Our university field station compares spray tips in strawberry rows, and a person walking with a hand sprayer keeps neither speed nor height steady.
We need a self-propelled field spraying robot that straddles one row and sprays while everybody stands clear.

1. Two a year, built by our own small metal workshop. Its mill takes nothing longer than half a metre, and one technician does the assembly.
2. The wheel paths are 1.48 m apart, centre to centre. The row between them is 1.0 m wide and up to 0.4 m tall. Above the row, nothing may hang lower than 0.7 m from the path.
3. Runs are 50 m, straight out at 5 or 10 km/h and straight back, slower if need be. Paths are firm and level, with a 5 degree ramp at the row's head.
4. It must stop from 10 km/h within 3 m on the level, on command from 50 m away or when power fails, and stand on the ramp unpowered.
5. The sprayed width is 2 m, with the tips 0.5 m above plants 0.35 to 0.4 m tall.
6. Every spraying point offers our two tips, flat-fan and air-induction, both 110 degrees, size 03 (0.96 L/min at 2 bar, 1.36 at 4). Changing between them takes no tools.
7. Spray pressure is set to 2 or 4 bar and can be read on the machine.
8. The payload is 10 kg. One filling lasts two runs at 4 bar and 5 km/h. Leftovers are poured out and the tank rinsed without tools.
9. A 230 V, 50 Hz, 16 A socket stands at the row's head.
10. Protection is IP44.
11. Over everything, it measures at most 2.3 m across the row, 1.4 m along it and 1.7 m high. Empty, without any supply lead, it weighs at most 130 kg.
12. Material and bought parts should stay under 6,000 euros each.

# The design

**What the row and the tips ask for**

Four 110 degree tips 500 mm apart cover 2 m. They draw 4 × 1.36 = 5.4 L/min at 4 bar. A 50 m run at 5 km/h lasts 36 s, so two runs take 6.5 L.

For loads I take the mass limit of 130 kg, 10 kg of payload and about 10 kg of supply cable: 150 kg, or 1,470 N. Rolling on firm soil, at an assumed 8%, takes 118 N. The ramp adds 1,470 × sin 5° = 128 N. The heavier wheels carry a little under a third of the weight each. Doubled for bumps, that is 950 N.

**A table on four legs**

The machine is a portal of 40 × 40 slotted aluminium profile, with a plywood deck at 1,182 mm. A welded steel frame is the alternative. The frame needs 12.7 m of profile, which weighs about 22 kg. Steel tube 40 × 40 × 3 would weigh 44 kg and take the machine past its mass limit. It would also have to be welded square, and it offers no slots to slide things in.

The deck and cross rails reach 380 mm past the far legs and carry canister and control box there. Flat braces stiffen the corners, and a tie bar joins the two far legs. The rear legs are loaded most: wheel and chain bend them with 950 N × 130 mm + 1,060 N × 58 mm = 185 N m. That gives 40 MPa on a section modulus of 4.6 cm³.

**One motor for both rear wheels**

Two gearmotors would need two drives kept in step, or the carrier would steer itself into the plants. The price aim settles it: one 1.5 kW induction motor on a frequency inverter turns a cross shaft, which drives both rear wheels. Nothing steers, as the runs are straight.

The ratio is 57/19 × 38/21 = 5.43. A single stage would need a 103-tooth sprocket on the wheel, 416 mm across, while the tyre is only 400. Hence two stages of 08B-1 chain. At 5 and 10 km/h the motor turns at 360 and 720 rpm.

At 10.1 N m rated, the tyres pull 10.1 × 5.43 / 0.2 × 0.92 = 252 N, and half as much again at the peak. The ramp takes 246 N. A level row takes 168 N, with 50 N of cable drag.

**Keeping a long shaft straight**

The cross shaft is 20 mm stainless bar, 1,420 mm long. It ends 18 mm past the sprocket on either side, short enough for a guard to cover; 140 mm more at the near end would turn bare above the wheel. It is too long for the mill, so it gets no keyways. Hubs and sprockets are held by 6 mm spring pins through drilled holes. At 45 N m a pin carries 45 / 0.010 = 4.5 kN, against 26 kN.

On two bearings 1,220 mm apart, the first chain's 390 N would bow the shaft by 3.2 mm at the main sprocket. A third pillow block on a short braced hanger, 45 mm from the sprocket, prevents that. If one wheel takes all the torque, bending and torsion together reach about 90 MPa at that side's leg bearing. The notches at the pin holes aren't in that; their fatigue has to be worked out before release.

The pillow blocks slide 7 mm up or down to tension the wheel chains. A jack screw pushes the motor plate to tension the first chain.

**Wheels on fixed stub axles**

Bought 4.00-8 wheels run on S355 stub axles, welded into channels of 4 mm steel. One channel shape serves all four corners: round the leg in front, behind it at the rear. A turned carrier centres each 38-tooth sprocket on its wheel's hub.

**A boom that slides in the front legs**

The boom is a 20 × 2 mm stainless tube. Fixed brackets at a few heights would be cheaper, but they need tools. Instead two clamps sit on bars that slide in the leg slots, each locked by a lever. PTFE liners, and gliders 166 mm apart, guard against jamming when one hand moves the boom. Travel is 15 mm up and 105 mm down.

Four bought five-way turret bodies carry both tips, so a change is a twist by hand. The boom fits the width limit without folding.

**One canister, steady pressure**

A 7.5 L canister stands 60 mm deep in the deck. It lifts out after two dry-break couplings are unplugged, which answers the rinsing need better than a fixed tank with a drain. A bought 750 W jet pump feeds a sprung bypass regulator. The surplus returns under the liquid and stirs it. A solenoid valve opens the boom, and a 100 mm gauge stands at its end.

**Mains, stops and leads**

Batteries would add a pack, a charger and an inverter for the pump. With a socket at the row's head, a trailing cable is cheaper. It leaves through a cleat under the rear rail and has a coupling that parts at 90 N if it snags.

Travel and spray run only while a key is held, on the radio handset or the box lid. A two-channel safety relay drops the contactor, opens the inverter's safe-torque-off input and closes a spring-applied 8 N m brake. The brake gives 8 × 5.43 / 0.2 = 217 N at the tyres, against 128 N on the ramp.

Motor leads come down through a grommet between the motor rails, clear of the chain. The boom hose hangs in a loop that gives as the boom is set.

**Making two a year**

No piece needs a mould. Profiles and flats are sawn, drilled and tapped. Brackets, motor plate, cradle and box are laser-cut and bent. Hubs, carriers and axles are turned, and only short pieces go on the mill. The deck is routed. Pump, valves, wheels, chains, switchgear and nozzle bodies are bought.

**Assembly and service**

Slot nuts go into the profiles first, then the frame is screwed together through key holes, squared and braced. Axles and wheels follow, then the shaft with its hubs and bearings. The motor, already bolted to its plate, hangs by keyhole slots on four started screws, so one person can fit it. Chains, deck, pump, valves, canister, control box, boom, hoses and wiring come last.

The box lid lies open beside the box with its leads connected. A screw plug lets the boom be flushed and rodded. Pulling the brake's hand release lets a dead carrier be pushed.

**Check against the brief**

- Volume and workshop: met; no milled piece is over 200 mm long. One technician: to be tried on the first build; the motor on its plate weighs 18 kg.
- Paths and row: met; track 1.48 m, 1.16 m free between the legs. The lowest point over the row is 0.80 m, at the tips with the boom right down.
- Speeds and ramp: to be tested on soil; by calculation the rated torque is enough on the level. On the ramp a bare 6 N is left before any cable drag; beyond that it draws on the peak, and how long the slow, poorly cooled motor stands that has yet to be calculated. Reverse must be limited to 3 km/h, a setting not entered yet. Soft soil leaves little reserve, and if it is slippery too, the rear tyres may spin when backing up the ramp.
- Stopping by stop button or power cut: to be tested; (217 + 118) N on 150 kg gives 1.7 m, or 2.3 m with 0.2 s of delay, if the tyres grip. When only the travel key is let go, the inverter brings the carrier down. A 2.5 s ramp would take 3.5 m and miss the 3 m, so the ramp down is set to 1.6 s: with the same delay that gives 2.78 × (1.6 / 2 + 0.2) = 2.8 m. That takes 150 × 2.78 / 1.6 − 118 = 143 N at the tyres. A braking limit of 5 N m would give only 5 × 5.43 / 0.2 = 136 N, so the inverter's is set to the brake's 8 N m; whether tyres and inverter then hold the ramp is to be tested. Downhill it needs more, so 10 km/h is for level rows. Standing on the ramp: to be tested; 217 N against 128 N, if the tyres grip. Radio range: met, 100 m.
- Width and tip height: met; 2 m, with tips from 0.80 to 0.92 m above the path, where 0.85 to 0.90 m is asked. The swath lies 225 mm toward the far side but covers the whole row.
- Tips: met; both on every turret.
- Pressure: the regulator spans 0.5 to 4.4 bar; 2 and 4 bar at open tips are to be tested. The gauge reads up to 6 bar. Pressure drops a little when the tips open, so it needs trimming.
- Payload: its 10 kg is in the load sums, but stays open with the front brackets below. Filling: met if topped up after priming and trimming; 7.5 L, less 0.1 L under the dip tube's mouth, against 6.5 L. Rinsing: met; the canister lifts out by hand. Draining the pump itself takes a spanner.
- Supply: to be tested; the motors are rated at 1.5 + 0.75 = 2.25 kW, and the socket gives 230 × 16 = 3.7 kW, but losses and the inverter's uneven current take part of the difference. Both currents must first be added up against the 16 A.
- IP44: to be tested.
- Size: met as drawn; 2.00 × 1.24 × 1.52 m. The skids will add to the length, and must keep it within 1.4 m.
- Mass: the pieces add up to about 120 kg, without guards and skids; to be weighed with both.
- Cost: not costed; material and bought parts need pricing before anything is ordered. The single motor, the cable and the bought units serve it.

Dangers that must go:
- The chains run open, and so do the shaft's ends, so people must keep away. All three chains need fixed guards, those of the wheel chains reaching over the shaft's ends. It has to be worked out how they fit into the 12 mm between wheel chain and tyre, and the 8 mm between the first chain and the screws of the hanger's brace, and still let the chains be tensioned. The guards take some of the 10 kg left under the mass limit.
- The carrier is high and short. It may pitch over if its front wheels are stopped dead above roughly 7 km/h, so paths must be clear for a run at 10. A skid ahead of each front wheel must catch it, within the 1.4 − 1.24 = 0.16 m that the length limit leaves; its reach, and its clearance at the ramp, have to be worked out for 10 km/h and tested.

A weak spot still open:
- A hard bump brings the front brackets' flanges to about 220 MPa, close to the yield of 235 MPa, if their side screws carry it alone. As the bump is only assumed, the flanges must be made thicker round the axle.

The model that follows still has the open chains, no skids and the thin flanges. I won't release it for building until all three are put right and the shaft's fatigue is worked out. The ramp, its braking limit and the reverse limit are settings, and I want them all entered in the inverter before the first run.

design.py (build123d, millimetres) builds the pieces and their assembly, and ends with product, the parts list, where each made piece names the folder of its shop programs. Its other words: bodies: what moves as one, the first standing still; joins: how the copies of a body hold; joints: a tree, each at 0 in the pose drawn; after: joints that move first; holds_by: the pair that keeps a setting, or hand, or load; stops: copies that meet at the end of a range; couples: gears, screws, belts and cables; rolls: how it runs on the floor; springs: their two ends; cables: drawn only; order: each copy with the way it comes from, and how far; show: about six seconds of the product at work; along: threaded on before the wire is fixed; tube: a soft hose that may be pinched shut; slings: cloth or cord fast to two bodies; carries: the load of its use; yearly: how many are made in a year; spec: the ratings, loads, sizes and flows of such a product; drives: what moves each axis; tools: tool points with their payload. Part 1 of 4:

FILE: design.py
"""Self-propelled nozzle carrier for spraying trials in strawberry rows.

x runs across the row toward the near side, y from the boom to the chains, z up from the ground.
"""

import math
from functools import cache

from build123d import *


# Slotted profile 40 x 40 light, slot 8
PROFILE = 40
PROFILE_R = 4
SLOT = 8.2
SLOT_DEPTH = 12.2
LIP = 4.5
LIP_HOOK = 2.4
PROFILE_WALL = 1.8
SLOT_ROOM = 21
SLOT_FLOOR = 10.8
CORE = 6.8
CORE_TAP = 24  # depth of the M8 thread in an end
KEY_HOLE = 7  # lets the hexagon key reach a core screw
NUT_STEP, NUT_BODY = 1.2, 6.4  # a slot nut, between and under the lips
NUT_L, NUT_END, NUT_NECK, NUT_BALL = 22, 8, 7.8, 3.5
CLEAR = {4: 4.5, 6: 6.6, 8: 9}  # clearance holes

# Frame
FRAME_W = 1260
FRAME_L = 820
FRAME_TOP = 1160
OVERHANG = 380  # deck and cross rails, beyond the far legs
LEG_FOOT = 90
FACE_X = FRAME_W / 2
LEG_X = FACE_X - PROFILE / 2
FRONT_Y, REAR_Y = PROFILE / 2, FRAME_L - PROFILE / 2
RAIL_Z = FRAME_TOP - PROFILE / 2
LOW_RAIL_Z = LEG_FOOT + PROFILE / 2
LEG_TOP = FRAME_TOP - PROFILE
LEG_L = LEG_TOP - LEG_FOOT
FAR_END = -FACE_X - OVERHANG
CROSS_RAIL_L = FRAME_W + OVERHANG - PROFILE
SIDE_RAIL_L = FRAME_L - 2 * PROFILE
CUBE_WALL, CUBE_POCKET = 8, 16
ANGLE_LEG, ANGLE_T, ANGLE_W, ANGLE_HOLE = 40, 5, 30, PROFILE / 2
BRACE_W, BRACE_T, BRACE_END = 20, 5, 12
LONG_BRACE, SHORT_BRACE = 400, 335  # between the holes
NEAR_FRONT_REACH, NEAR_REAR_REACH, FAR_REACH = 205, 240, 125  # from leg to upper bolt
SHORT_BRACE_RISE = 280
TIE_W, TIE_Z = 40, 440

# Deck
DECK_L, DECK_W, DECK_T, DECK_R = FRAME_W + OVERHANG, 790, 22, 4
DECK_TOP = FRAME_TOP + DECK_T
DECK_FRONT_SCREWS = (-760, 220)
DECK_SIDE_SCREWS = (210, 620)
GROMMET_HOLE, CABLE_HOLE_AT, HOSE_HOLE_AT = 30, (-248, 680), (-680, 340)
DROP_X = -657  # the cables of the supply and the spray valve go down through the deck here
HOSE_CLIP_Y = 200  # under the far side rail
CLIP_W, CLIP_WALL, CLIP_LEGS, CLIP_SCREW = 15, 2.8, 2.2, 15
CLEAT_X, CLEAT_L, CLEAT_W, CLEAT_T, CLEAT_SCREWS = -980, 50, 40, 12, 30  # the mains cable trails straight back from under the rear rail, along the path's outer edge
SLEEVE_L, SLEEVE_D, SLEEVE_TIP = 100, 22, 13  # the rubber sleeve that keeps its bends at R 50 or more
SLEEVE_NECK_D, SLEEVE_NECK_L, SLEEVE_COLLAR_D, SLEEVE_COLLAR_L = 14, 4, 18, 4
BREAKAWAY_W, BREAKAWAY_L, BREAKAWAY_NOSE, BREAKAWAY_TAIL = 42, 55, 25, 35  # the coupling that parts when the cable snags
BREAKAWAY_ROOM, BREAKAWAY_FLOOR, BREAKAWAY_SHEATH = 26, 32, 51  # the room for the cores in each half: across, and from the mating face to its floor and to the sheath's end
POLE_R, POLE_PIN, POLE_SOCKET, POLE_REACH, POLE_RECESS = 7, 4, 6, 17, 3  # its three contacts
BREAKAWAY_AT, BREAKAWAY_TURN = (-575, 760), -20  # where it is stowed on the deck
PILOT, PILOT_DEPTH = 3, 18

# Wheels 4.00-8 on stub axles
WHEEL_D, TYRE_W, RIM_D, RIM_W = 400, 106, 202, 64
TREAD_BLOCKS, TREAD_GROOVE, TREAD_DEPTH = 52, 4, 4
WHEEL_HUB, WHEEL_HUB_D, WHEEL_BORE, WHEEL_PCD, WHEEL_DISC, WHEEL_HOLE = 60, 55, 20, 100, 4, 8.5
WHEEL_BEARING_D, WHEEL_BEARING_W, BALL_ROW_D, BALL_ROW_W = 47, 14, 41, 7  # 6204
TRACK = 1480
AXLE_Z = WHEEL_D / 2
BRACKET_T, BRACKET_R, BRACKET_IN, BRACKET_FLANGE = 4, 4, 41, 46
BRACKET_UP, BRACKET_DOWN = 130, 65  # from the axle
BRACKET_WEB_HOLES, BRACKET_SIDE_HOLES = (-45, 30, 105), (-30, 30)
AXLE_OFFSET = BRACKET_T + PROFILE / 2  # from the back of the channel
REAR_AXLE_Y = FRAME_L + AXLE_OFFSET
AXLE_COLLAR_D, AXLE_SEAT_D, AXLE_SPIGOT_D, AXLE_HOLE = 28, 19.96, 19.9, 20
AXLE_COLLAR_L = (TRACK - WHEEL_HUB) / 2 - FACE_X - BRACKET_T
AXLE_SEAT_L, AXLE_THREAD, AXLE_THREAD_L = WHEEL_HUB - 5, 16, 32
AXLE_RELIEF_D, AXLE_RELIEF_L, AXLE_CHAMFER = 13, 4, 1
FRONT_SPIGOT_L, REAR_SPIGOT_L = BRACKET_T - 0.5, BRACKET_IN + 2 * BRACKET_T + 5

# Chain drive, ISO 606 08B-1; the chains run open, without guards
PITCH, ROLLER, CHAIN_IN, CHAIN_PLATE, CHAIN_H, CHAIN_WAIST = 12.7, 8.51, 7.75, 1.6, 11.8, 8
MOTOR_TEETH, MAIN_TEETH, SHAFT_TEETH, WHEEL_TEETH = 19, 57, 21, 38
MOTOR_LINKS, WHEEL_LINKS = 118, 154
TOOTH_W, TOOTH_RELIEF, TOOTH_RELIEF_H = 7.2, 1.65, 6.35  # the teeth narrow by 0.13 pitch on each face, over half a pitch
SPROCKET_L, MOTOR_SPROCKET_HUB, SHAFT_SPROCKET_HUB = 28, 60, 68  # the small ones, with hubs
MAIN_WINDOWS, MAIN_WINDOW_D, MAIN_WINDOW_PCD = 6, 56, 144
WHEEL_SPROCKET_BORE = 72
MOTOR_CHAIN_X, WHEEL_CHAIN_X = -400, 668
CARRIER_D, CARRIER_FLANGE, CARRIER_WAIST, CARRIER_CHAMFER = 116, 12, 70, 0.5  # centres the wheel's sprocket on the wheel's hub
CARRIER_MOUTH_D, CARRIER_MOUTH_L, CARRIER_PILOT_L = 80, 14, 6
CARRIER_BORE, CARRIER_PILOT_D = WHEEL_HUB_D + 0.04, WHEEL_SPROCKET_BORE - 0.04  # the wheel's hub is h9
CARRIER_L = (TRACK - WHEEL_DISC - TOOTH_W) / 2 - WHEEL_CHAIN_X
SHAFT_D, SHAFT_FROM, SHAFT_TO, SHAFT_CHAMFER = 20, -710, 710, 1
PIN_OFFSET = 14  # cross pins, from the middle of the teeth
HUB_D, HUB_L, HUB_FLANGE_D, HUB_FLANGE_T, HUB_PCD = 40, 60, 80, 12, 60
MAIN_BORE, HUB_PILOT_L, HUB_PIN, HUB_CHAMFER = 40, 6, 36, 0.5
HUB_BORE, HUB_PILOT_D = SHAFT_D + 0.04, MAIN_BORE - 0.04  # the shaft is bright bar, h9
PIN_XS = (-WHEEL_CHAIN_X - PIN_OFFSET, MOTOR_CHAIN_X + TOOTH_W / 2 + HUB_PIN, WHEEL_CHAIN_X + PIN_OFFSET)
BLOCK_H, BLOCK_L, BLOCK_W, BLOCK_BOLTS, BLOCK_FOOT = 33.3, 127, 38, 95, 14  # pillow block UCP204
BLOCK_RING_D, BLOCK_RING_L, BLOCK_GRUB, BLOCK_GRUB_ANGLES = 28.2, 31, 13.5, (-60, 60)
HANGER_X, HANGER_L = -445, 205  # carries a third pillow block, beside the main sprocket
HANGER_BRACE_RISE = 150  # a brace on each side leads the chain's pull from the shaft's height up into a side rail

# Motor, IEC 90L on feet
MOTOR_H, MOTOR_A, MOTOR_B, MOTOR_C, MOTOR_FOOT = 90, 140, 125, 56, 11
MOTOR_D, MOTOR_L, MOTOR_COWL, MOTOR_BOX, MOTOR_BOX_TOP = 174, 283, 105, 98, 134
MOTOR_SHAFT_D, MOTOR_SHAFT_L, MOTOR_KEY = 24, 50, 8
MOTOR_X = -366  # the shaft's shoulder
MOTOR_MIDDLE = MOTOR_X + MOTOR_C + MOTOR_B / 2  # between its feet
BRAKE_D, BRAKE_L, BRAKE_BORE, BRAKE_PCD, BRAKE_FLANGE, BRAKE_DISC_D, BRAKE_DISC_T = 103, 50, 19, 90, 7, 77, 7  # under the cowl
RELEASE_AT, RELEASE_L, RELEASE_D = 40, 125, 8  # the brake's hand release points to the rear through a slot in the cowl
MOUNT_T, MOUNT_R, MOUNT_W, MOUNT_FRONT, MOUNT_REAR, MOUNT_FLANGE = 5, 7, 240, 130, 180, 35  # the motor plate
MOUNT_SCREWS = (190, 210)  # across and along the row, clear of the motor
MOUNT_SLACK, KEYHOLE_L, KEYHOLE_D, JACK_GAP, JACK_L = 8, 34, 23, 16, 45
MOUNT_HOLES = [(s * MOUNT_SCREWS[0] / 2, t * MOUNT_SCREWS[1] / 2) for s in (-1, 1) for t in (-1, 1)]
MOTOR_FEET = [(s * MOTOR_B / 2, t * MOTOR_A / 2) for s in (-1, 1) for t in (-1, 1)]
MOTOR_Z = LEG_TOP - MOUNT_T - MOTOR_H
MOTOR_RAIL_XS = tuple(MOTOR_MIDDLE + s * MOUNT_SCREWS[0] / 2 for s in (-1, 1))

# Boom
BOOM_D, BOOM_WALL, BOOM_FROM, BOOM_TO = 20, 2, -1138, 630
BOOM_Y, BOOM_Z = -45, 1030
NOZZLES, NOZZLE_PITCH, NOZZLE_FIRST, NOZZLE_HOLE = 4, 500, -975, 7
NOZZLE_XS = [NOZZLE_FIRST + k * NOZZLE_PITCH for k in range(NOZZLES)]
TURRET_DROP, TURRET_OUT, TURRET_WAYS, TURRET_R, TURRET_REACH = 70, 28, 5, 21, 33
PLUG_HEAD, PLUG_D, PLUG_L, PLUG_CHAMFER = 14, BOOM_D - 2 * BOOM_WALL - 0.1, 10, 0.5
FLUSH_L, FLUSH_COLLAR_D, FLUSH_COLLAR_T, FLUSH_RING_T = 12, 18, 3, 1.5  # screw plug DIN 908 G1/4
TEE, TEE_L, TEE_SOCKET, TEE_SOCKET_D, TEE_GAUGE, TEE_BORE = 30, 55, 15, 20.1, 28, 11.8
G14, G38, G14_PITCH, G1, G1_PITCH = 13.157, 16.66, 1.337, 33.25, 2.309  # pipe threads G1/4, G3/8 (of the same pitch) and G1
PORT_TAP = 11
GAUGE_D, GAUGE_DEPTH, GAUGE_RISE, GAUGE_THREAD_L = 100, 44, 77, 9
SLIDE_W, SLIDE_T, SLIDE_UP, SLIDE_PROUD, SLIDE_TAP = 40, 12, 75, 0.5, 16
SLIDE_DOWN, SLIDE_NOTCH, LINER_T = 125, 12, 2  # the tail is set back to pass the brace
SLIDE_SLOT = PROFILE / 2 + SLIDE_PROUD
GLIDER_ZS, GLIDER_L, GLIDER_NECK, GLIDER_PLAY = (58, -108), 24, 7.9, 0.4  # the play is behind the slot's lips
GLIDER_STEP = GLIDER_PLAY + LIP + LINER_T
STRAP_SCREWS, STRAP_T, STRAP_TAP = 40, 5, 13
CLAMP_W, CLAMP_H, CLAMP_BOLTS, CLAMP_GAP, CLAMP_CAP, CLAMP_SEAT = 40, 56, 38, 1, 22.5, 13
CLAMP_COUNTERBORE, CLAMP_R = 11, 3
CLAMP_BASE = -BOOM_Y - SLIDE_PROUD  # from the tube's axis to the slide
LEVER_SET, LEVER_SWING = 22, 30  # degrees behind the plumb line when tight, and to loosen

# Jet pump, canister, valve and hoses
PUMP_X, PUMP_Y, PUMP_H = MOTOR_MIDDLE, 100, 104  # the casing's flange
PUMP_CASING_D, PUMP_CASING_L, PUMP_FLANGE_D, PUMP_MOTOR_D, PUMP_TAIL = 168, 145, 194, 146, 282
PUMP_INLET_Y, PUMP_INLET_Z, PUMP_OUTLET_Y, PUMP_OUTLET_Z = -160, 55, -77, 104
PUMP_FOOT_Y, PUMP_FOOT_T, PUMP_FOOT_HOLES = 32, 6, 125
PUMP_Z = DECK_TOP + PUMP_H
CAN_X, CAN_Y, CAN_W, CAN_D, CAN_SHOULDER, CAN_H, CAN_R, CAN_WALL = -925, 180, 140, 180, 310, 360, 32, 2
CAN_OUTLET, CAN_SPARE, CAN_OUTLET_L = (22, 93), (-26, 130), 32  # across and up its front
CAN_RETURN = (25, 115)  # along and up its far side
CAN_PORT, G12, G12_PITCH = 12, 21, 1.814  # the length of its ports, and pipe thread G1/2
COUPLING_NUT, COUPLING_PLUG_D, COUPLING_PLUG_L, COUPLING_BORE = 10, 16, 16, 10
DIP_D, DIP_BORE, DIP_GRIP, DIP_BEND, DIP_GAP = 16, 12, 14, 35, 4  # the tube through which the pump draws from the canister's floor
SEAT_DEPTH, SEAT_PLAY = 60, 1  # the canister stands through the deck in a cradle, too deep to tip in, and lifts out
CRADLE_W, CRADLE_L, CRADLE_LIP, CRADLE_FLANGE = CAN_W + 2 * SEAT_PLAY, CAN_D + 2 * SEAT_PLAY, 30, 24
CRADLE_HOLES = (90, 214)  # across and along the row
CAN_PANEL_W, CAN_PANEL_H, CAN_PANEL_Z, CAN_PANEL_DEPTH = 100, 210, 192, 2.5  # sunk into both sides
CAN_Z = DECK_TOP - SEAT_DEPTH
SUCTION_D, SUCTION_BORE, TUBE_D, TUBE_BORE, BARB_L, SOCKET_L = 20, 13, 12, 8, 24, 20
INLET_RISE, OUTLET_RISE, ELBOW_RISE, ELBOW_REACH, FITTING_L, FITTING_THREAD_L = 52, 36, 16, 28, 26, 8
VALVE_X, VALVE_Y = -945, 370  # the pressure regulator, under the deck's far edge, with its handwheel facing the way the gauge does
VALVE_L, VALVE_W, VALVE_H, VALVE_PORT, VALVE_SEAT, VALVE_LIFT = 60, 40, 30, 10, 8, 3
VALVE_INLET, VALVE_RETURN, VALVE_BONNET, VALVE_SPRING, VALVE_SPRING_L = -10, 12, 82, 33, 34  # along its spindle
VALVE_THREAD, VALVE_PITCH, VALVE_TRAVEL = 14, 1.5, 16
VALVE_HOLES, VALVE_TAP = ((-14, 18), (14, -16)), 9
SPRAY_VALVE_L, SPRAY_VALVE_W, SPRAY_VALVE_COIL, SPRAY_CORD_D = 50, 28, 36, 7  # the boom's solenoid valve is screwed into the regulator

# Control box
BOX_X, BOX_Y, BOX_W, BOX_L, BOX_H = -860, 590, 280, 380, 84
SHEET_T, SHEET_R, CORNER_GAP = 2, 2, 0.5
GASKET_T, GASKET_FREE, LID_SKIRT, LID_PLAY = 4, 6, 26, 1.2
LID_W, LID_L = BOX_W + 2 * (LID_PLAY + SHEET_T), BOX_L + 2 * (LID_PLAY + SHEET_T)
LID_TOP = BOX_H + GASKET_T + SHEET_T
LID_SCREW_DROP, LID_SCREW_XS, RIVET_HOLE = 18, (-100, 100), 6
PANEL_HOLE, GLAND_HOLE, GLAND_Z = 22.3, 20.2, 24
GLAND_YS = {"valve": -160, "radio": 18, "pump": 64, "motor": 110, "supply": 156}
CONTROLS = {"main": (-95, -140), "keypad": (-55, 12), "stop": (20, 40), "start": (20, 100), "speed": (20, 160), "pump switch": (115, 15), "direction": (115, 65), "spray": (115, 115)}
DIN_Y, DIN_RAILS = -55, {"Mounting rail": (-53, 166, 136), "Short mounting rail": (110, 44, 28)}  # EN 60715, 35 x 7.5: middle, length, and between the screws
MODULE, DEVICE_L = 18, 84
DEVICES = {"Power supply": (-108, 3), "Breaker": (-62.5, 2), "Contactor": (-26, 2), "Pump contactor": (1.5, 1), "Earth terminal": (20, 1), "Safety relay": (110, 2)}  # across the box, and modules wide
RAIL_TERMINALS = {"Power supply": (["L", "N"], ["+1", "+2", "-1", "-2"]), "Breaker": (["L out", "N out"], ["L in", "N in"]),
                  "Contactor": (["1", "3", "21", "A2"], ["2", "4", "22", "A1"]), "Pump contactor": (["2", "4", "A2"], ["1", "3", "A1"]),
                  "Earth terminal": (["1", "2", "3"], ["4", "5", "6"]), "Safety relay": (["13", "14", "23", "24", "A2"], ["A1", "S11", "S12", "S21", "S22", "S34"])}  # in front, and behind
INVERTER_AT, INVERTER_W, INVERTER_L, INVERTER_H, INVERTER_HOLES = (-68, 102), 120, 150, 66, (104, 136)
INVERTER_ROWS = ((18, 15, 6, ["L", "N", "PE 1", "PE 2", "U", "V", "W"]),
                 (32, 10, 4, ["0 V", "STO", "relay in", "relay out", "FWD", "REV", "10 V", "speed", "GND", "keypad"]))  # terminals: height, pitch, mouth, names
INVERTER_TERMINALS = {name: ((k - (len(names) - 1) / 2) * pitch, z, d) for z, pitch, d, names in INVERTER_ROWS for k, name in enumerate(names)}
LOOM_X, LOOM_Y, LOOM_END, LOOM_D, LOOM_CLIP_T, LOOM_SCREW = 74, -35, -175, 25, 1, 20  # the lid's leads hang in a loop between a clip in the lid and one on the floor
RECEIVER_AT, RECEIVER_W, RECEIVER_L, RECEIVER_H, RECEIVER_HOLES, RECEIVER_GLAND = (-535, 490), 110, 90, 45, 128, 20
SINK_W, SINK_L, SINK_R, SINK_DEPTH = 90, 104, 10, 60  # the window in floor and deck through which its heat sink reaches the open air
BOX_STUD, LID_STUD, FRAME_STUD = (175, 54), (LOOM_X, 172), -640  # earth studs: along and up the box's side, on the lid, and along the rear rail
LUG_T, LUG_L, LUG_BARREL = 0.8, 16, 4
DIN_HOLES = [(x + s * apart / 2, DIN_Y) for x, _, apart in DIN_RAILS.values() for s in (-1, 1)]
INVERTER_FEET = [(INVERTER_AT[0] + s * INVERTER_HOLES[0] / 2, INVERTER_AT[1] + t * INVERTER_HOLES[1] / 2) for s in (-1, 1) for t in (-1, 1)]
COIL_X, COIL_Y, COIL_R, COIL_POINTS, CORD_D, MAINS_PLUG_W = 180, 480, 290, 8, 10, 48
COIL_LAYERS = ((8, 0), (8, 6), (7, -6), (7, 2), (6, -14))  # turns, and their shift along x

# Clamping lever M8 x 25
CLAMPING_LEVER_L = 78  # lever length, from the axis to the tip
CLAMPING_LEVER_D = 8  # thread diameter
CLAMPING_LEVER_STUD = 25  # stud length below the seat
CLAMPING_LEVER_HUB = 22  # hub diameter
CLAMPING_LEVER_COLLAR = 16  # diameter of the insert's seat
CLAMPING_LEVER_SEAT = 8  # height of the insert below the hub
CLAMPING_LEVER_HH = 31  # height of the hub's top over the seat
CLAMPING_LEVER_H = 47  # height of the lever's tip over the seat
CLAMPING_LEVER_LIFT = 4  # lift that frees the teeth

# Slotted spring pin ISO 8752 6 x 40
SPRING_PIN_D = 6  # nominal diameter: that of the drilled hole
SPRING_PIN_L = 40  # length
SPRING_PIN_WALL = 1.2  # wall thickness
SPRING_PIN_CHAMFER = 1.3  # length of the tapered ends
SPRING_PIN_SLOT = 0.72  # slot width, fitted

# Blind rivet nut M4 with a reduced head
RIVET_NUT_D = 4  # thread
RIVET_NUT_BODY = 5.9  # body diameter
RIVET_NUT_HEAD = 6.9  # head diameter
RIVET_NUT_HT = 0.5  # head thickness
RIVET_NUT_L = 10.5  # whole length before setting
RIVET_NUT_TL = 4.5  # threaded length, at the far end
RIVET_NUT_NECK = 4.7  # bore of the thin-walled neck

X, Y, Z = Vector(1, 0, 0), Vector(0, 1, 0), Vector(0, 0, 1)
UP = (Align.CENTER, Align.CENTER, Align.MIN)
DOWN = (Align.CENTER, Align.CENTER, Align.MAX)
CUT = Mode.SUBTRACT


def pitch_radius(teeth):
    return PITCH / 2 / math.sin(math.pi / teeth)


def centres(teeth_1, teeth_2, links):
    """The distance between two sprockets on which a chain of so many links is taut."""
    distance = links * PITCH / 2
    for _ in range(20):
        lean = math.asin((pitch_radius(teeth_1) - pitch_radius(teeth_2)) / distance)
        wrapped = teeth_1 * (0.5 + lean / math.pi) + teeth_2 * (0.5 - lean / math.pi)
        distance = (links - wrapped) * PITCH / 2 / math.cos(lean)
    return distance


def other_leg(hypotenuse, leg):
    return math.sqrt(hypotenuse**2 - leg**2)


SHAFT_Y = FRAME_L + BLOCK_H
SHAFT_Z = AXLE_Z + other_leg(centres(SHAFT_TEETH, WHEEL_TEETH, WHEEL_LINKS), SHAFT_Y - REAR_AXLE_Y)
MOTOR_Y = SHAFT_Y - other_leg(centres(MAIN_TEETH, MOTOR_TEETH, MOTOR_LINKS), MOTOR_Z - SHAFT_Z)
RATIO = MAIN_TEETH / MOTOR_TEETH * WHEEL_TEETH / SHAFT_TEETH
DECK_SCREWS = [(x, FRONT_Y) for x in DECK_FRONT_SCREWS] + [(s * LEG_X, y) for s in (1, -1) for y in DECK_SIDE_SCREWS]
PUMP_BOLTS = [(PUMP_X + s * PUMP_FOOT_HOLES / 2, PUMP_Y + PUMP_FOOT_Y) for s in (-1, 1)]
CRADLE_H = SEAT_DEPTH - DECK_T + SHEET_T
CRADLE_SCREWS = [(CAN_X + s * CRADLE_HOLES[0] / 2, CAN_Y + t * CRADLE_HOLES[1] / 2) for s in (-1, 1) for t in (-1, 1)]
GROMMETS = [CABLE_HOLE_AT, HOSE_HOLE_AT, *[(DROP_X, BOX_Y + GLAND_YS[name]) for name in ("valve", "supply")]]
LOOM_HOLE = (LOOM_X - LOOM_SCREW, LOOM_Y)
FLOOR_HOLES = [*DIN_HOLES, *INVERTER_FEET, LOOM_HOLE]
BOX_SCREWS = [(BOX_X + x, BOX_Y + y) for x, y in FLOOR_HOLES]
RECEIVER_SCREWS = [(RECEIVER_AT[0] + s * RECEIVER_HOLES / 2, RECEIVER_AT[1]) for s in (-1, 1)]
SINK_AT = (BOX_X + INVERTER_AT[0], BOX_Y + INVERTER_AT[1])
VALVE_SCREWS = [(VALVE_X - along, VALVE_Y - across) for across, along in VALVE_HOLES]
CLIPS = {"pump": 8, "motor": CORD_D}  # the cables that are clipped over the far side rail, and their diameters
CLIP_SCREWS = [(-LEG_X, BOX_Y + GLAND_YS[name] + CLIP_SCREW) for name in CLIPS]
CROSS_RAIL_KEY_HOLES = [x - FAR_END for x in (-LEG_X, HANGER_X, *MOTOR_RAIL_XS)]
UPRIGHT_KEY_HOLES = [x - FAR_END for x in (-LEG_X, HANGER_X)]  # over the far leg and the shaft hanger


# ---------------------------------------------------------------- modelling helpers


def at(origin, z=Z, x=None):
    """The place whose z axis points along z."""
    z = Vector(z)
    return Plane(origin, x_dir=x or (Y if abs(z.X) > 0.9 else X), z_dir=z).location


def rod(d, start, end, mode=Mode.ADD):
    """A round boss or hole between two points of the piece that is being built."""
    way = Vector(end) - Vector(start)
    with Locations(at(start, way.normalized())):
        Cylinder(d / 2, way.length, align=UP, mode=mode)


def hexagon(flats, start, end):
    way = Vector(end) - Vector(start)
    extrude(Plane(at(start, way.normalized())) * Face(Wire.make_polygon([Vector(flats / math.sqrt(3), 0).rotate(Axis.Z, 60 * k) for k in range(6)])), way.length, dir=way.normalized())


def turned(points, axis=Axis.Z, mode=Mode.ADD):
    """Revolves a half section, given as (radius, place along the axis)."""
    revolve(Face(Wire.make_polygon([X * r + axis.direction * h for r, h in points])), axis, mode=mode)


def ring(outside, bore, start, end, axis=Axis.Z, mode=Mode.ADD):
    turned([(bore / 2, start), (outside / 2, start), (outside / 2, end), (bore / 2, end)], axis, mode)


# ---------------------------------------------------------------- frame


@cache
def profile_section():
    half, lip, hook, room = PROFILE / 2, PROFILE / 2 - LIP, SLOT / 2 + LIP_HOOK, SLOT_ROOM / 2
    floor, skin = half - SLOT_DEPTH, half - PROFILE_WALL
    flank = [(SLOT / 2, half + 1), (SLOT / 2, lip), (hook, lip), (hook, skin), (room, skin), (room, floor + room - SLOT_FLOOR / 2), (SLOT_FLOOR / 2, floor)]
    void = skin - room - PROFILE_WALL
    with BuildSketch() as section:
        RectangleRounded(PROFILE, PROFILE, PROFILE_R)
        with PolarLocations(0, 4):
            Polygon(*[(-x, y) for x, y in flank], *flank[::-1], align=None, mode=CUT)
        with GridLocations(2 * skin - void, 2 * skin - void, 2, 2):
            RectangleRounded(void, void, PROFILE_R - PROFILE_WALL, mode=CUT)
        Circle(CORE / 2, mode=CUT)
    return section.sketch


@cache
def make_leg():
    with BuildPart() as leg:
        extrude(profile_section(), LEG_L, dir=Z)
        rod(8, (0, 0, LEG_L - CORE_TAP), (0, 0, LEG_L), CUT)
        rod(KEY_HOLE, (0, -PROFILE, PROFILE / 2), (0, PROFILE, PROFILE / 2), CUT)
    return leg.part


@cache
def make_cross_rail():
    with BuildPart() as rail:
        extrude(profile_section(), CROSS_RAIL_L, dir=Z)
        rod(8, (0, 0, CROSS_RAIL_L - CORE_TAP), (0, 0, CROSS_RAIL_L), CUT)
        for z in CROSS_RAIL_KEY_HOLES:
            rod(KEY_HOLE, (-PROFILE, 0, z), (PROFILE, 0, z), CUT)
        for z in UPRIGHT_KEY_HOLES:
            rod(KEY_HOLE, (0, -PROFILE, z), (0, PROFILE, z), CUT)
    return rail.part


@cache
def make_side_rail():
    with BuildPart() as rail:
        extrude(profile_section(), SIDE_RAIL_L, dir=Z)
        for z in (0, SIDE_RAIL_L - CORE_TAP):
            rod(8, (0, 0, z), (0, 0, z + CORE_TAP), CUT)
    return rail.part


CUBE_MOUTHS = (X, -Y, Z)


@cache
def make_corner_cube():
    with BuildPart() as cube:
        Box(PROFILE, PROFILE, PROFILE)
        for way in CUBE_MOUTHS:
            rod(CLEAR[8], way * -PROFILE, way * PROFILE, CUT)
            rod(CUBE_POCKET, way * (CUBE_WALL - PROFILE / 2), way * PROFILE, CUT)
    return cube.part


@cache
def make_corner_angle():
    with BuildPart() as angle:
        with BuildSketch():
            Rectangle(ANGLE_LEG, ANGLE_T, align=Align.MIN)
            Rectangle(ANGLE_T, ANGLE_LEG, align=Align.MIN)
        extrude(amount=ANGLE_W / 2, both=True)
        rod(CLEAR[8], (ANGLE_HOLE, 0, 0), (ANGLE_HOLE, ANGLE_T, 0), CUT)
        rod(CLEAR[8], (0, ANGLE_HOLE, 0), (ANGLE_T, ANGLE_HOLE, 0), CUT)
    return angle.part


def flat_bar(holes_apart, width, end):
    with BuildPart() as bar:
        with Locations((holes_apart / 2, 0, 0)):
            Box(holes_apart + 2 * end, width, BRACE_T, align=UP)
        with Locations((0, 0, BRACE_T), (holes_apart, 0, BRACE_T)):
            Hole(CLEAR[8] / 2)
    return bar.part


@cache
def make_long_brace():
    return flat_bar(LONG_BRACE, BRACE_W, BRACE_END)


@cache
def make_short_brace():
    return flat_bar(SHORT_BRACE, BRACE_W, BRACE_END)


@cache
def make_tie_bar():
    return flat_bar(REAR_Y - FRONT_Y, TIE_W, PROFILE / 2)


@cache
def make_deck():
    with BuildPart() as deck:
        with BuildSketch():
            with Locations((FAR_END + DECK_L / 2, DECK_W / 2)):
                RectangleRounded(DECK_L, DECK_W, DECK_R)
            with Locations(SINK_AT):
                RectangleRounded(SINK_W, SINK_L, SINK_R, mode=CUT)
            with Locations((CAN_X, CAN_Y)):
                RectangleRounded(CRADLE_W, CRADLE_L, CAN_R + SEAT_PLAY, mode=CUT)
        extrude(amount=DECK_T)
        for d, places in ((CLEAR[4], VALVE_SCREWS), (CLEAR[6], DECK_SCREWS + CLIP_SCREWS), (CLEAR[8], PUMP_BOLTS), (GROMMET_HOLE, GROMMETS)):
            with Locations(*[(x, y, DECK_T) for x, y in places]):
                Hole(d / 2)
        with Locations(*[(x, y, DECK_T) for x, y in BOX_SCREWS + RECEIVER_SCREWS], *[at((x, y, 0), -Z) for x, y in CRADLE_SCREWS]):
            Hole(PILOT / 2, PILOT_DEPTH)
    return deck.part


# ---------------------------------------------------------------- axles and wheels


def channel(width, height, thickness, radius):
    """The section of a bent channel that stands on its web."""
    with BuildSketch() as section:
        with Locations((0, height)):
            RectangleRounded(width, 2 * height, radius + thickness)
            RectangleRounded(width - 2 * thickness, 2 * (height - thickness), radius, mode=CUT)
            Rectangle(2 * width, 2 * height, align=(Align.CENTER, Align.MIN), mode=CUT)
    return section.sketch


@cache
def make_axle_bracket():
    """The back of the web lies on y = 0 and the axle on z = 0."""
    with BuildPart() as bracket:
        extrude(Pos(0, 0, -BRACKET_DOWN) * channel(BRACKET_IN + 2 * BRACKET_T, BRACKET_FLANGE, BRACKET_T, BRACKET_R), BRACKET_DOWN + BRACKET_UP, dir=Z)
        for z in BRACKET_WEB_HOLES:
            rod(CLEAR[8], (0, 0, z), (0, BRACKET_T, z), CUT)
        for d, z in ((AXLE_HOLE, 0), *[(CLEAR[8], z) for z in BRACKET_SIDE_HOLES]):
            rod(d, (-BRACKET_IN, AXLE_OFFSET, z), (BRACKET_IN, AXLE_OFFSET, z), CUT)
    return bracket.part


def axle_outline(spigot):
    """From the threaded end to the spigot; the collar's back lies on z = 0."""
    c, seat_end = AXLE_CHAMFER, AXLE_COLLAR_L + AXLE_SEAT_L
    end, thread, seat, collar, pin = seat_end + AXLE_THREAD_L, AXLE_THREAD / 2, AXLE_SEAT_D / 2, AXLE_COLLAR_D / 2, AXLE_SPIGOT_D / 2
    return [(thread - 1.5 * c, end), (thread, end - 1.5 * c), (thread, seat_end), (seat - c, seat_end), (seat, seat_end - c), (seat, AXLE_COLLAR_L),
            (collar - c / 2, AXLE_COLLAR_L), (collar, AXLE_COLLAR_L - c / 2), (collar, 0), (pin, 0), (pin, c - spigot), (pin - c, -spigot)]


def stub_axle(spigot):
    outline, seat_end = axle_outline(spigot), AXLE_COLLAR_L + AXLE_SEAT_L
    with BuildPart() as axle:
        turned([(0, outline[0][1]), *outline, (0, -spigot)])
        ring(AXLE_THREAD + 1, AXLE_RELIEF_D, seat_end, seat_end + AXLE_RELIEF_L, mode=CUT)  # thread relief
    return axle.part


@cache
def make_front_axle():
    return stub_axle(FRONT_SPIGOT_L)


@cache
def make_rear_axle():
    return stub_axle(REAR_SPIGOT_L)


@cache
def make_tyre():
    bead, top, side, seat = RIM_D / 2, WHEEL_D / 2, TYRE_W / 2, RIM_W / 2
    tread = [(top - 14, side - 3), (top - 7, side - 10), (top - 2.5, side - 25), (top, 9)]
    floor = [(top - 24, side + 1), (top - 10 - TREAD_DEPTH, side - 6), (top - 2.5 - TREAD_DEPTH, side - 25), (top - TREAD_DEPTH, 9)]
    with BuildPart() as tyre:
        with BuildSketch(Plane.XZ) as section:
            with BuildLine():
                Polyline((top - 10, 0), (top - 11, 20), (top - 19, side - 12))
                Polyline((top - 19, side - 12), (top - 38, side - 5), (top - 62, side - 9), (bead + 12, seat - 9))
                Polyline((bead + 12, seat - 9), (bead, seat - 10), (bead, seat), (bead + 12, seat), (bead + 14, seat + 4))
                ThreePointArc((bead + 14, seat + 4), (top - 40, side), tread[0])
                Polyline(*tread, (top, 0), (top - 10, 0))
            make_face()
            with Locations(*[(r, z) for r, z in tread[2:]]):
                Rectangle(2 * TREAD_DEPTH + 1, TREAD_GROOVE - 1, mode=CUT)
            mirror(about=Plane.XZ)
        revolve(axis=Axis.Z)
        shoulder = [*floor[:3], (top + 2, floor[2][1]), (top + 2, side + 1)]
        flank = [*floor[2:], (top + 2, floor[3][1]), (top + 2, floor[2][1])]
        crown = [floor[3], (floor[3][0], -floor[3][1]), (top + 2, -floor[3][1]), (top + 2, floor[3][1])]
        rows = [(crown, 1, 0), *[(row, s, step) for row, step in ((flank, 0.5), (shoulder, 0)) for s in (1, -1)]]
        grooves = [Solid.extrude(Face(Wire.make_polygon([(r, -TREAD_GROOVE / 2, s * z) for r, z in row])), Y * TREAD_GROOVE).rotate(Axis.Z, (k + step + 0.25) * 360 / TREAD_BLOCKS)
                   for row, s, step in rows for k in range(TREAD_BLOCKS)]
        add(grooves, mode=CUT)
    return tyre.part


@cache
def make_rim():
    bead, seat, hub, bearing = RIM_D / 2, RIM_W / 2, WHEEL_HUB / 2 - 1, WHEEL_BEARING_D / 2
    half = [(bearing - 2, hub - WHEEL_BEARING_W), (bearing, hub - WHEEL_BEARING_W), (bearing, hub), (WHEEL_HUB_D / 2 - 1, hub), (WHEEL_HUB_D / 2, hub - 1), (WHEEL_HUB_D / 2, 14), (38, WHEEL_DISC / 2), (60, WHEEL_DISC / 2),
            (72, 8), (77, 17), (87, 19), (bead - 8, seat - 3), (bead - 2, seat - 2), (bead, seat + 2), (bead + 9, seat + 2), (bead + 11, seat + 5), (bead + 13, seat + 5), (bead + 11, seat),
            (bead, seat), (bead, seat - 4), (bead - 7, seat - 5), (88, 17), (78, 15), (73, 6.5)]  # the dish is pressed in two steps
    with BuildPart() as rim:
        turned([*half, (61, 0), *[(r, -z) for r, z in half[::-1]]])
        with PolarLocations(WHEEL_PCD / 2, 4):
            Cylinder(WHEEL_HOLE / 2, 2 * WHEEL_DISC, mode=CUT)
        rod(8, (-55, 55, 13), (-46, 46, 36))  # valve
    return rim.part


@cache
def make_wheel_bearing():
    with BuildPart() as outer:
        ring(WHEEL_BEARING_D, AXLE_COLLAR_D + 3.1, 0, WHEEL_BEARING_W)
        ring(BALL_ROW_D + 0.1, WHEEL_BORE, (WHEEL_BEARING_W - BALL_ROW_W - 0.1) / 2, (WHEEL_BEARING_W + BALL_ROW_W + 0.1) / 2, mode=CUT)
    return outer.part


@cache
def make_wheel_inner_rings():
    """Both inner rings with the spacer tube between them; each row of balls is a band"""
    with BuildPart() as inner:
        ring(AXLE_COLLAR_D + 3, WHEEL_BORE, -WHEEL_HUB / 2, WHEEL_HUB / 2)
        ring(AXLE_COLLAR_D + 4, WHEEL_BORE + 5, WHEEL_BEARING_W + 1 - WHEEL_HUB / 2, WHEEL_HUB / 2 - WHEEL_BEARING_W - 1, mode=CUT)
        for z in (s * (WHEEL_HUB - WHEEL_BEARING_W - 2) / 2 for s in (1, -1)):
            ring(BALL_ROW_D, WHEEL_BORE + 1, z - BALL_ROW_W / 2, z + BALL_ROW_W / 2)
    return inner.part


@cache
def make_sprocket_carrier():
    """The sprocket seats on z = 0, round the pilot; the bore fits the wheel's hub, and the other flange lies on the wheel's disc."""
    bore, pilot, flange, c = CARRIER_BORE / 2, CARRIER_PILOT_D / 2, CARRIER_D / 2, CARRIER_CHAMFER
    with BuildPart() as carrier:
        turned([(bore + c, -CARRIER_PILOT_L), (pilot - c, -CARRIER_PILOT_L), (pilot, c - CARRIER_PILOT_L), (pilot, 0), (flange - c, 0), (flange, c), (flange, CARRIER_L - c), (flange - c, CARRIER_L),
                (CARRIER_MOUTH_D / 2, CARRIER_L), (bore, CARRIER_L - CARRIER_MOUTH_L), (bore, c - CARRIER_PILOT_L)])
        ring(CARRIER_D + 1, CARRIER_WAIST, CARRIER_FLANGE, CARRIER_L - CARRIER_FLANGE, mode=CUT)
        with PolarLocations(WHEEL_PCD / 2, 4):
            Hole(8 / 2)
    return carrier.part


# ---------------------------------------------------------------- chain drive


def tip_radius(teeth):
    return pitch_radius(teeth) + 0.28 * ROLLER


@cache
def sprocket_outline(teeth):
    """Teeth to ISO 606, with a gap on +x."""
    seat, flank, pitch_r = 0.515 * ROLLER, 0.12 * ROLLER * (teeth + 2), pitch_radius(teeth)
    tip_r, span = tip_radius(teeth), math.radians(69 - 45 / teeth)
    toward = Vector(-math.cos(span), math.sin(span))
    end, centre = X * pitch_r + toward * seat, X * pitch_r + toward * (seat + flank)
    turn = math.atan2(centre.Y, centre.X) - math.acos((centre.length**2 + tip_r**2 - flank**2) / (2 * centre.length * tip_r))
    tip = Vector(math.cos(turn), math.sin(turn)) * tip_r
    middle = centre + ((end + tip) / 2 - centre).normalized() * flank
    below = [Vector(p.X, -p.Y) for p in (tip, middle, end)]
    land = [tip, (X * tip_r).rotate(Axis.Z, 180 / teeth), below[0].rotate(Axis.Z, 360 / teeth)]
    arcs = [below, [below[2], X * (pitch_r - seat), end], [end, middle, tip], land]
    return Face(Wire([Edge.make_three_point_arc(*[p.rotate(Axis.Z, k * 360 / teeth) for p in arc]) for k in range(teeth) for arc in arcs]))


def toothed_disc(teeth):
    """The tooth section of ISO 606 for chain 08B-1, about z = 0: both faces are chamfered to lead the chain's plates on."""
    start, slope = tip_radius(teeth) - TOOTH_RELIEF_H, TOOTH_RELIEF / TOOTH_RELIEF_H
    with BuildPart() as disc:
        extrude(sprocket_outline(teeth), TOOTH_W / 2, dir=Z, both=True)
        for s in (1, -1):
            turned([(start - 1, s * (TOOTH_W / 2 + slope)), (start + PITCH, s * (TOOTH_W / 2 + slope)), (start + PITCH, s * (TOOTH_W / 2 - slope * PITCH))], mode=CUT)
    return disc.part


@cache
def make_main_sprocket():
    with BuildPart() as sprocket:
        add(toothed_disc(MAIN_TEETH))
        Hole(MAIN_BORE / 2)
        chamfer(sprocket.edges().filter_by(GeomType.CIRCLE).filter_by(lambda e: abs(e.radius - MAIN_BORE / 2) < 0.01), HUB_CHAMFER)
        with PolarLocations(HUB_PCD / 2, 4, 45):
            Hole(CLEAR[8] / 2)
        with PolarLocations(MAIN_WINDOW_PCD / 2, MAIN_WINDOWS):
            Hole(MAIN_WINDOW_D / 2)
    return sprocket.part


@cache
def make_wheel_sprocket():
    with BuildPart() as sprocket:
        add(toothed_disc(WHEEL_TEETH))
        Hole(WHEEL_SPROCKET_BORE / 2)
        chamfer(sprocket.edges().filter_by(GeomType.CIRCLE).filter_by(lambda e: abs(e.radius - WHEEL_SPROCKET_BORE / 2) < 0.01), CARRIER_CHAMFER)
        with PolarLocations(WHEEL_PCD / 2, 4):
            Hole(CLEAR[8] / 2)
    return sprocket.part


def hub_sprocket(teeth, hub, bore):
    with BuildPart() as sprocket:
        add(toothed_disc(teeth))
        rod(hub, (0, 0, 0), (0, 0, SPROCKET_L - TOOTH_W / 2))
        Hole(bore / 2)
    return sprocket.part


@cache
def make_shaft_sprocket():
    with BuildPart() as sprocket:
        add(hub_sprocket(SHAFT_TEETH, SHAFT_SPROCKET_HUB, HUB_BORE))
        rod(SPRING_PIN_D, (-SHAFT_SPROCKET_HUB, 0, PIN_OFFSET), (SHAFT_SPROCKET_HUB, 0, PIN_OFFSET), CUT)
    return sprocket.part


@cache
def make_motor_sprocket():
    with BuildPart() as sprocket:
        add(hub_sprocket(MOTOR_TEETH, MOTOR_SPROCKET_HUB, MOTOR_SHAFT_D))
        Box(MOTOR_SHAFT_D / 2 + 3.3, MOTOR_KEY, 2 * SPROCKET_L, align=(Align.MIN, Align.CENTER, Align.CENTER), mode=CUT)  # keyway DIN 6885
        rod(6, (0, 0, PIN_OFFSET), (0, MOTOR_SPROCKET_HUB, PIN_OFFSET), CUT)
    return sprocket.part


@cache
def make_sprocket_hub():
    """The sprocket seats on z = 0, round the pilot."""
    pilot, flange, boss, c = HUB_PILOT_D / 2, HUB_FLANGE_D / 2, HUB_D / 2, HUB_CHAMFER
    with BuildPart() as hub:
        turned([(0, -HUB_PILOT_L), (pilot - c, -HUB_PILOT_L), (pilot, c - HUB_PILOT_L), (pilot, 0), (flange - c, 0), (flange, c), (flange, HUB_FLANGE_T - c), (flange - c, HUB_FLANGE_T),
                (boss, HUB_FLANGE_T), (boss, HUB_L - c), (boss - c, HUB_L), (0, HUB_L)])
        Hole(HUB_BORE / 2)
        chamfer(hub.edges().filter_by(GeomType.CIRCLE).filter_by(lambda e: abs(e.radius - HUB_BORE / 2) < 0.01), c)
        with PolarLocations(HUB_PCD / 2, 4, 45):
            Hole(8 / 2)
        rod(SPRING_PIN_D, (-HUB_D, 0, HUB_PIN), (HUB_D, 0, HUB_PIN), CUT)
    return hub.part


@cache
def make_cross_shaft():
    with BuildPart() as shaft:
        rod(SHAFT_D, (SHAFT_FROM, 0, 0), (SHAFT_TO, 0, 0))
        chamfer(shaft.edges().filter_by(GeomType.CIRCLE), SHAFT_CHAMFER)
        for x in PIN_XS:
            rod(SPRING_PIN_D, (x, -SHAFT_D, 0), (x, SHAFT_D, 0), CUT)
    return shaft.part


def make_spring_pin_pin():
    with BuildPart() as pin:
        with Locations((0, 0, -SPRING_PIN_L / 2)):
            Cylinder(SPRING_PIN_D / 2, SPRING_PIN_L)
            chamfer(pin.edges().filter_by(GeomType.CIRCLE), SPRING_PIN_CHAMFER, 0.5 * SPRING_PIN_WALL)
            Cylinder(SPRING_PIN_D / 2 - SPRING_PIN_WALL, SPRING_PIN_L, mode=Mode.SUBTRACT)
        with Locations((0, -SPRING_PIN_D / 2, -SPRING_PIN_L / 2)):
            Box(SPRING_PIN_SLOT, SPRING_PIN_D, SPRING_PIN_L, mode=Mode.SUBTRACT)
    return pin.part

@cache
def make_pillow_block():
    """The shaft lies on z and the foot toward -x; outer ring and balls are one with the housing"""
    with BuildPart() as block:
        with BuildSketch(Plane.YZ.offset(-BLOCK_H)):
            RectangleRounded(BLOCK_L, BLOCK_W, 11)
            with GridLocations(BLOCK_BOLTS, 0, 2, 1):
                SlotOverall(18, 13, mode=CUT)
        extrude(amount=BLOCK_FOOT)
        with BuildSketch():
            Circle(31.7)
            Polygon((7 - BLOCK_H, -34), (0, -31.7), (0, 31.7), (7 - BLOCK_H, 34), align=None)
        extrude(amount=13, both=True)
        rod(6, (20, 20, 0), (27, 27, 0))  # grease nipple
        Hole(BLOCK_RING_D / 2 + 0.05)
        for s in (1, -1):
            rod(44, (0, 0, s * 8.5), (0, 0, s * 13), CUT)
    return block.part


GRUB_WAYS = [X.rotate(Axis.Z, angle) for angle in BLOCK_GRUB_ANGLES]


@cache
def make_pillow_block_ring():
    with BuildPart() as inner:
        ring(BLOCK_RING_D, SHAFT_D, -12.7, BLOCK_RING_L - 12.7)
        for way in GRUB_WAYS:
            rod(6, Z * BLOCK_GRUB, Z * BLOCK_GRUB + way * BLOCK_RING_D, CUT)
    return inner.part


@cache
def make_shaft_hanger():
    with BuildPart() as hanger:
        extrude(profile_section(), HANGER_L, dir=Z)
        rod(8, (0, 0, HANGER_L - CORE_TAP), (0, 0, HANGER_L), CUT)
    return hanger.part


def chain_run(teeth_1, teeth_2, links, to_y, to_z):
    """Pins of a chain from a sprocket on the cross shaft to a second one, the way to that one, and the angle of its first gap."""
    r1, r2, distance = pitch_radius(teeth_1), pitch_radius(teeth_2), centres(teeth_1, teeth_2, links)
    way, lean = math.degrees(math.atan2(to_z - SHAFT_Z, to_y - SHAFT_Y)), math.degrees(math.asin((r1 - r2) / distance))
    run, wrap = distance * math.cos(math.radians(lean)) / PITCH, teeth_2 * (0.5 - lean / 180)
    first, pins = (2 * run + wrap + (lean - 90 + way) * teeth_1 / 360) % 1, []
    for s in (first + k for k in range(links)):
        if s < run:
            pins.append(Vector(s * PITCH, r1).rotate(Axis.Z, -lean))
        elif s < run + wrap:
            pins.append(X * distance + (Y * r2).rotate(Axis.Z, -lean - (s - run) * 360 / teeth_2))
        elif s < 2 * run + wrap:
            pins.append(Vector((2 * run + wrap - s) * PITCH, -r1).rotate(Axis.Z, lean))
        else:
            pins.append((Y * -r1).rotate(Axis.Z, lean - (s - 2 * run - wrap) * 360 / teeth_1))
    return pins, way, (way + 90 - lean - (first - run) * 360 / teeth_2) % (360 / teeth_2)


MOTOR_PINS, MOTOR_WAY, MOTOR_TURN = chain_run(MAIN_TEETH, MOTOR_TEETH, MOTOR_LINKS, MOTOR_Y, MOTOR_Z)
WHEEL_PINS, WHEEL_WAY, WHEEL_TURN = chain_run(SHAFT_TEETH, WHEEL_TEETH, WHEEL_LINKS, REAR_AXLE_Y, AXLE_Z)


def roller_chain(pins):
    """Waisted plates on both sides of a roller at each pin."""
    def edge(side):
        for p, q in zip(pins, pins[1:] + pins[:1]):
            out = (q - p).normalized().cross(Z) * side
            yield from (p + (q - p) * along + out * high / 2 for along, high in ((0.2, CHAIN_H), (0.5, CHAIN_WAIST), (0.8, CHAIN_H)))

    plates = Face(Wire.make_polygon(edge(-1)), [Wire.make_polygon(edge(1))])
    with BuildPart() as chain:
        for s in (1, -1):
            extrude(Pos(0, 0, s * CHAIN_IN / 2) * plates, 2 * CHAIN_PLATE, dir=Z * s)
        with Locations(*pins):
            Cylinder(ROLLER / 2, CHAIN_IN)
    return chain.part


@cache
def make_motor_chain():
    return roller_chain(MOTOR_PINS)


@cache
def make_wheel_chain():
    return roller_chain(WHEEL_PINS)


# ---------------------------------------------------------------- drive motor: shaft along +z from its shoulder, feet toward -y

MOTOR_BACK = MOTOR_COWL - MOTOR_L - 25  # the rear shield, inside the cowl
MOTOR_BEARINGS = (-20, MOTOR_BACK + 3)
MOTOR_BOX_Z = -95


@cache
def keyhole():
    """A slot of the motor plate, round its screw; head and washer pass through the eye, so the motor hangs on screws that are already started."""
    with BuildSketch() as slot:
        SlotCenterPoint((0, (KEYHOLE_L - MOUNT_SLACK) / 2), (0, KEYHOLE_L), CLEAR[8])
        with Locations((0, KEYHOLE_L)):
            Circle(KEYHOLE_D / 2)
    return slot.sketch


@cache
def make_motor_plate():
    """Drawn with the motor's side up, as it is bent; the jack screw pushes on its flange."""
    with BuildPart() as plate:
        extrude(Plane.YZ * channel(2 * MOUNT_REAR, MOUNT_FLANGE, MOUNT_T, MOUNT_R), MOUNT_W / 2, both=True)
        split(bisect_by=Plane.XZ.offset(MOUNT_FRONT), keep=Keep.BOTTOM)
        for x, y in MOUNT_HOLES:
            extrude(Pos(x, y) * keyhole(), MOUNT_T, dir=Z, mode=CUT)
        with Locations(*[(x, y, MOUNT_T) for x, y in MOTOR_FEET]):
            Hole(CLEAR[8] / 2)
    return plate.part


@cache
def make_motor_housing():
    shell, fins = 73, MOTOR_D / 2
    with BuildPart() as housing:
        turned([(0, -1), (34, -1), (38, -8), (72, -12), (81, -22), (81, -40), (shell, -40), (shell, MOTOR_BACK + 12), (66, MOTOR_BACK), (0, MOTOR_BACK)])
        with BuildSketch(Plane.XY.offset(-40)):
            with PolarLocations(shell, 20, -26, 232, endpoint=True):
                Rectangle(2 * (fins - shell), 3)
        extrude(amount=MOTOR_COWL - MOTOR_L + 40)
        with BuildSketch(Plane.XY.offset(15 - MOTOR_C)):
            with Locations((0, -MOTOR_H)):
                Polygon((38, 0), (84, 0), (84, MOTOR_FOOT), (52, MOTOR_FOOT), (46, 40), (38, 40), align=None)
            mirror(about=Plane.YZ)
        extrude(amount=-MOTOR_B - 30)
        for x in (-MOTOR_A / 2, MOTOR_A / 2):
            for z in (-MOTOR_C, -MOTOR_C - MOTOR_B):
                rod(10, (x, -MOTOR_H, z), (x, MOTOR_FOOT - MOTOR_H, z), CUT)
        with BuildSketch(Plane(at((0, 55, MOTOR_BOX_Z), Y))):
            RectangleRounded(MOTOR_BOX, MOTOR_BOX, 8)
        extrude(amount=MOTOR_BOX_TOP - 55 - 12)
        with BuildSketch(Plane(at((0, MOTOR_BOX_TOP, MOTOR_BOX_Z), Y))):
            RectangleRounded(MOTOR_BOX + 4, MOTOR_BOX + 4, 10)
        extrude(amount=-12)  # the terminal box's lid
        rod(24, (0, 104, MOTOR_BOX_Z), (MOTOR_BOX / 2 + 22, 104, MOTOR_BOX_Z))  # gland
        rod(134, (0, 0, -24), (0, 0, MOTOR_BACK + 22), CUT)
        rod(52, (0, 0, MOTOR_BEARINGS[0] + 15), (0, 0, MOTOR_BEARINGS[1]), CUT)
        Hole(MOTOR_SHAFT_D / 2 + 1)
    return housing.part


@cache
def make_motor_stator():
    """Laminations and end windings"""
    with BuildPart() as stator:
        turned([(42, -52), (46, -52), (46, -30), (60, -30), (60, -52), (67, -52), (67, -152), (60, -152), (60, -174), (46, -174), (46, -152), (42, -152)])
    return stator.part


@cache
def make_motor_bearing():
    with BuildPart() as bearing:
        ring(52, 25.1, 0, 15)  # 6205
    return bearing.part


@cache
def make_motor_brake():
    """Flange, sleeves, and coil body with its sprung armature, on the rear shield"""
    with BuildPart() as brake:
        ring(BRAKE_D, 34, 0, BRAKE_FLANGE)
        ring(BRAKE_D, 34, BRAKE_FLANGE + BRAKE_DISC_T, BRAKE_L)
        with PolarLocations(BRAKE_PCD / 2, 3):
            Cylinder(4.5, BRAKE_L, align=UP)
        for s in (1, -1):
            rod(6, (0, s * (BRAKE_D / 2 - 6), RELEASE_AT), (0, s * BRAKE_D, RELEASE_AT), CUT)
    return brake.part


@cache
def make_motor_brake_lever():
    """The hand release: a yoke on two pins that lifts the armature while it is pulled, and springs back."""
    with BuildPart() as lever:
        ring(BRAKE_D + 10, BRAKE_D + 4, RELEASE_AT - 6, RELEASE_AT + 6)
        split(bisect_by=Plane.YZ.offset(-6))
        for s in (1, -1):
            rod(6, (0, s * (BRAKE_D / 2 - 6), RELEASE_AT), (0, s * (BRAKE_D / 2 + 4), RELEASE_AT))
        rod(RELEASE_D, (BRAKE_D / 2 + 3, 0, RELEASE_AT), (RELEASE_L, 0, RELEASE_AT))
        rod(2 * RELEASE_D, (RELEASE_L - 25, 0, RELEASE_AT), (RELEASE_L, 0, RELEASE_AT))
    return lever.part


@cache
def make_motor_brake_disc():
    """The lined disc on its hub; the key is left out"""
    with BuildPart() as disc:
        ring(BRAKE_DISC_D, BRAKE_BORE, BRAKE_FLANGE, BRAKE_FLANGE + BRAKE_DISC_T)
        ring(30, BRAKE_BORE, BRAKE_FLANGE, BRAKE_FLANGE + 20)
    return disc.part


@cache
def make_motor_rotor():
    seat, fan = MOTOR_BACK - BRAKE_FLANGE, MOTOR_BACK - BRAKE_L - 3
    with BuildPart() as rotor:
        turned([(0, MOTOR_SHAFT_L), (MOTOR_SHAFT_D / 2 - 1, MOTOR_SHAFT_L), (MOTOR_SHAFT_D / 2, MOTOR_SHAFT_L - 1), (MOTOR_SHAFT_D / 2, 0), (12.5, 0), (12.5, -52), (41.5, -52),
                (41.5, -152), (12.5, -152), (12.5, seat), (BRAKE_BORE / 2, seat), (BRAKE_BORE / 2, fan), (68, fan), (68, fan - 3), (18, fan - 3), (18, fan - 21), (0, fan - 21)])
        with Locations((0, 0, fan - 11)):
            with PolarLocations(42, 7):
                Box(50, 3, 18)
        with BuildSketch(Plane.YZ.offset(MOTOR_SHAFT_D / 2 + 3)):
            with Locations((0, MOTOR_SHAFT_L / 2)):
                SlotOverall(40, MOTOR_KEY, rotation=90)
        extrude(amount=-7)
    return rotor.part


@cache
def make_motor_cowl():
    with BuildPart() as cowl:
        rod(MOTOR_D, (0, 0, -MOTOR_L), (0, 0, MOTOR_COWL - MOTOR_L))
        fillet(cowl.edges().group_by(Axis.Z)[0], 18)
        offset(amount=-1.2, openings=cowl.faces().sort_by(Axis.Z)[-1])
        with BuildSketch(Plane.XY.offset(-MOTOR_L)):
            for r in (62, 53, 44, 35):
                Circle(r + 2.5)
                Circle(r - 2.5, mode=CUT)
            with PolarLocations(0, 4, 22.5, 180):
                Rectangle(MOTOR_D, 4, mode=CUT)
        extrude(amount=2, mode=CUT)  # air grille
        rod(12, (0, 0, -MOTOR_L), (0, 0, 2 - MOTOR_L), CUT)
        with Locations((0, -MOTOR_H, MOTOR_COWL - MOTOR_L)):
            Box(2 * MOTOR_D, 49, 38, align=(Align.CENTER, Align.MIN, Align.CENTER), mode=CUT)  # notch for the feet
        with BuildSketch(Plane.YZ.offset(MOTOR_D / 2)):
            with Locations((0, MOTOR_BACK - RELEASE_AT - RELEASE_D)):
                SlotCenterToCenter(2 * RELEASE_D, RELEASE_D + 2, rotation=90)
        extrude(amount=-3, mode=CUT)  # slot for the brake's hand release
    return cowl.part


# ---------------------------------------------------------------- boom


@cache
def make_boom_tube():
    with BuildPart() as tube:
        ring(BOOM_D, BOOM_D - 2 * BOOM_WALL, BOOM_FROM, BOOM_TO)
        for z in NOZZLE_XS:
            rod(NOZZLE_HOLE, (0, 0, z), (0, -BOOM_D, z), CUT)
    return tube.part


@cache
def make_boom_plug():
    """The boom's end, with a G1/4 port through which it is flushed, drained and rodded."""
    bore, end = TEE_BORE / 2, -PLUG_L - PLUG_HEAD
    with BuildPart() as plug:
        turned([(bore, 0), (PLUG_D / 2 - PLUG_CHAMFER, 0), (PLUG_D / 2, -PLUG_CHAMFER), (PLUG_D / 2, -PLUG_L), (BOOM_D / 2, -PLUG_L), (BOOM_D / 2, end), (bore, end)])
        rod(G14, Z * end, Z * -PLUG_L, CUT)
    return plug.part


@cache
def make_flush_screw():
    with BuildPart() as screw:
        Cylinder(G14 / 2, FLUSH_L, align=DOWN)
        chamfer(screw.edges().group_by(Axis.Z)[0], 1)
        Cylinder(FLUSH_COLLAR_D / 2, FLUSH_COLLAR_T, align=UP)
        chamfer(screw.edges().group_by(Axis.Z)[-1], 0.5)
        with BuildSketch(Plane.XY.offset(FLUSH_COLLAR_T)):
            RegularPolygon(3, 6, major_radius=False)
        extrude(amount=-7, mode=CUT)
    return screw.part


@cache
def make_gauge_tee():
    """The hose comes in at x = 0, the tube sits in the other end, the gauge on top."""
    with BuildPart() as tee:
        Box(TEE_L, TEE, TEE, align=(Align.MIN, Align.CENTER, Align.CENTER))
        rod(TEE_BORE, (0, 0, 0), (TEE_L, 0, 0), CUT)
        rod(TEE_BORE, (TEE_GAUGE, 0, 0), (TEE_GAUGE, 0, TEE), CUT)
        rod(TEE_SOCKET_D, (TEE_L - TEE_SOCKET, 0, 0), (TEE_L, 0, 0), CUT)
        rod(G14, (0, 0, 0), (PORT_TAP, 0, 0), CUT)
        rod(G14, (TEE_GAUGE, 0, TEE / 2 - PORT_TAP), (TEE_GAUGE, 0, TEE), CUT)
    return tee.part
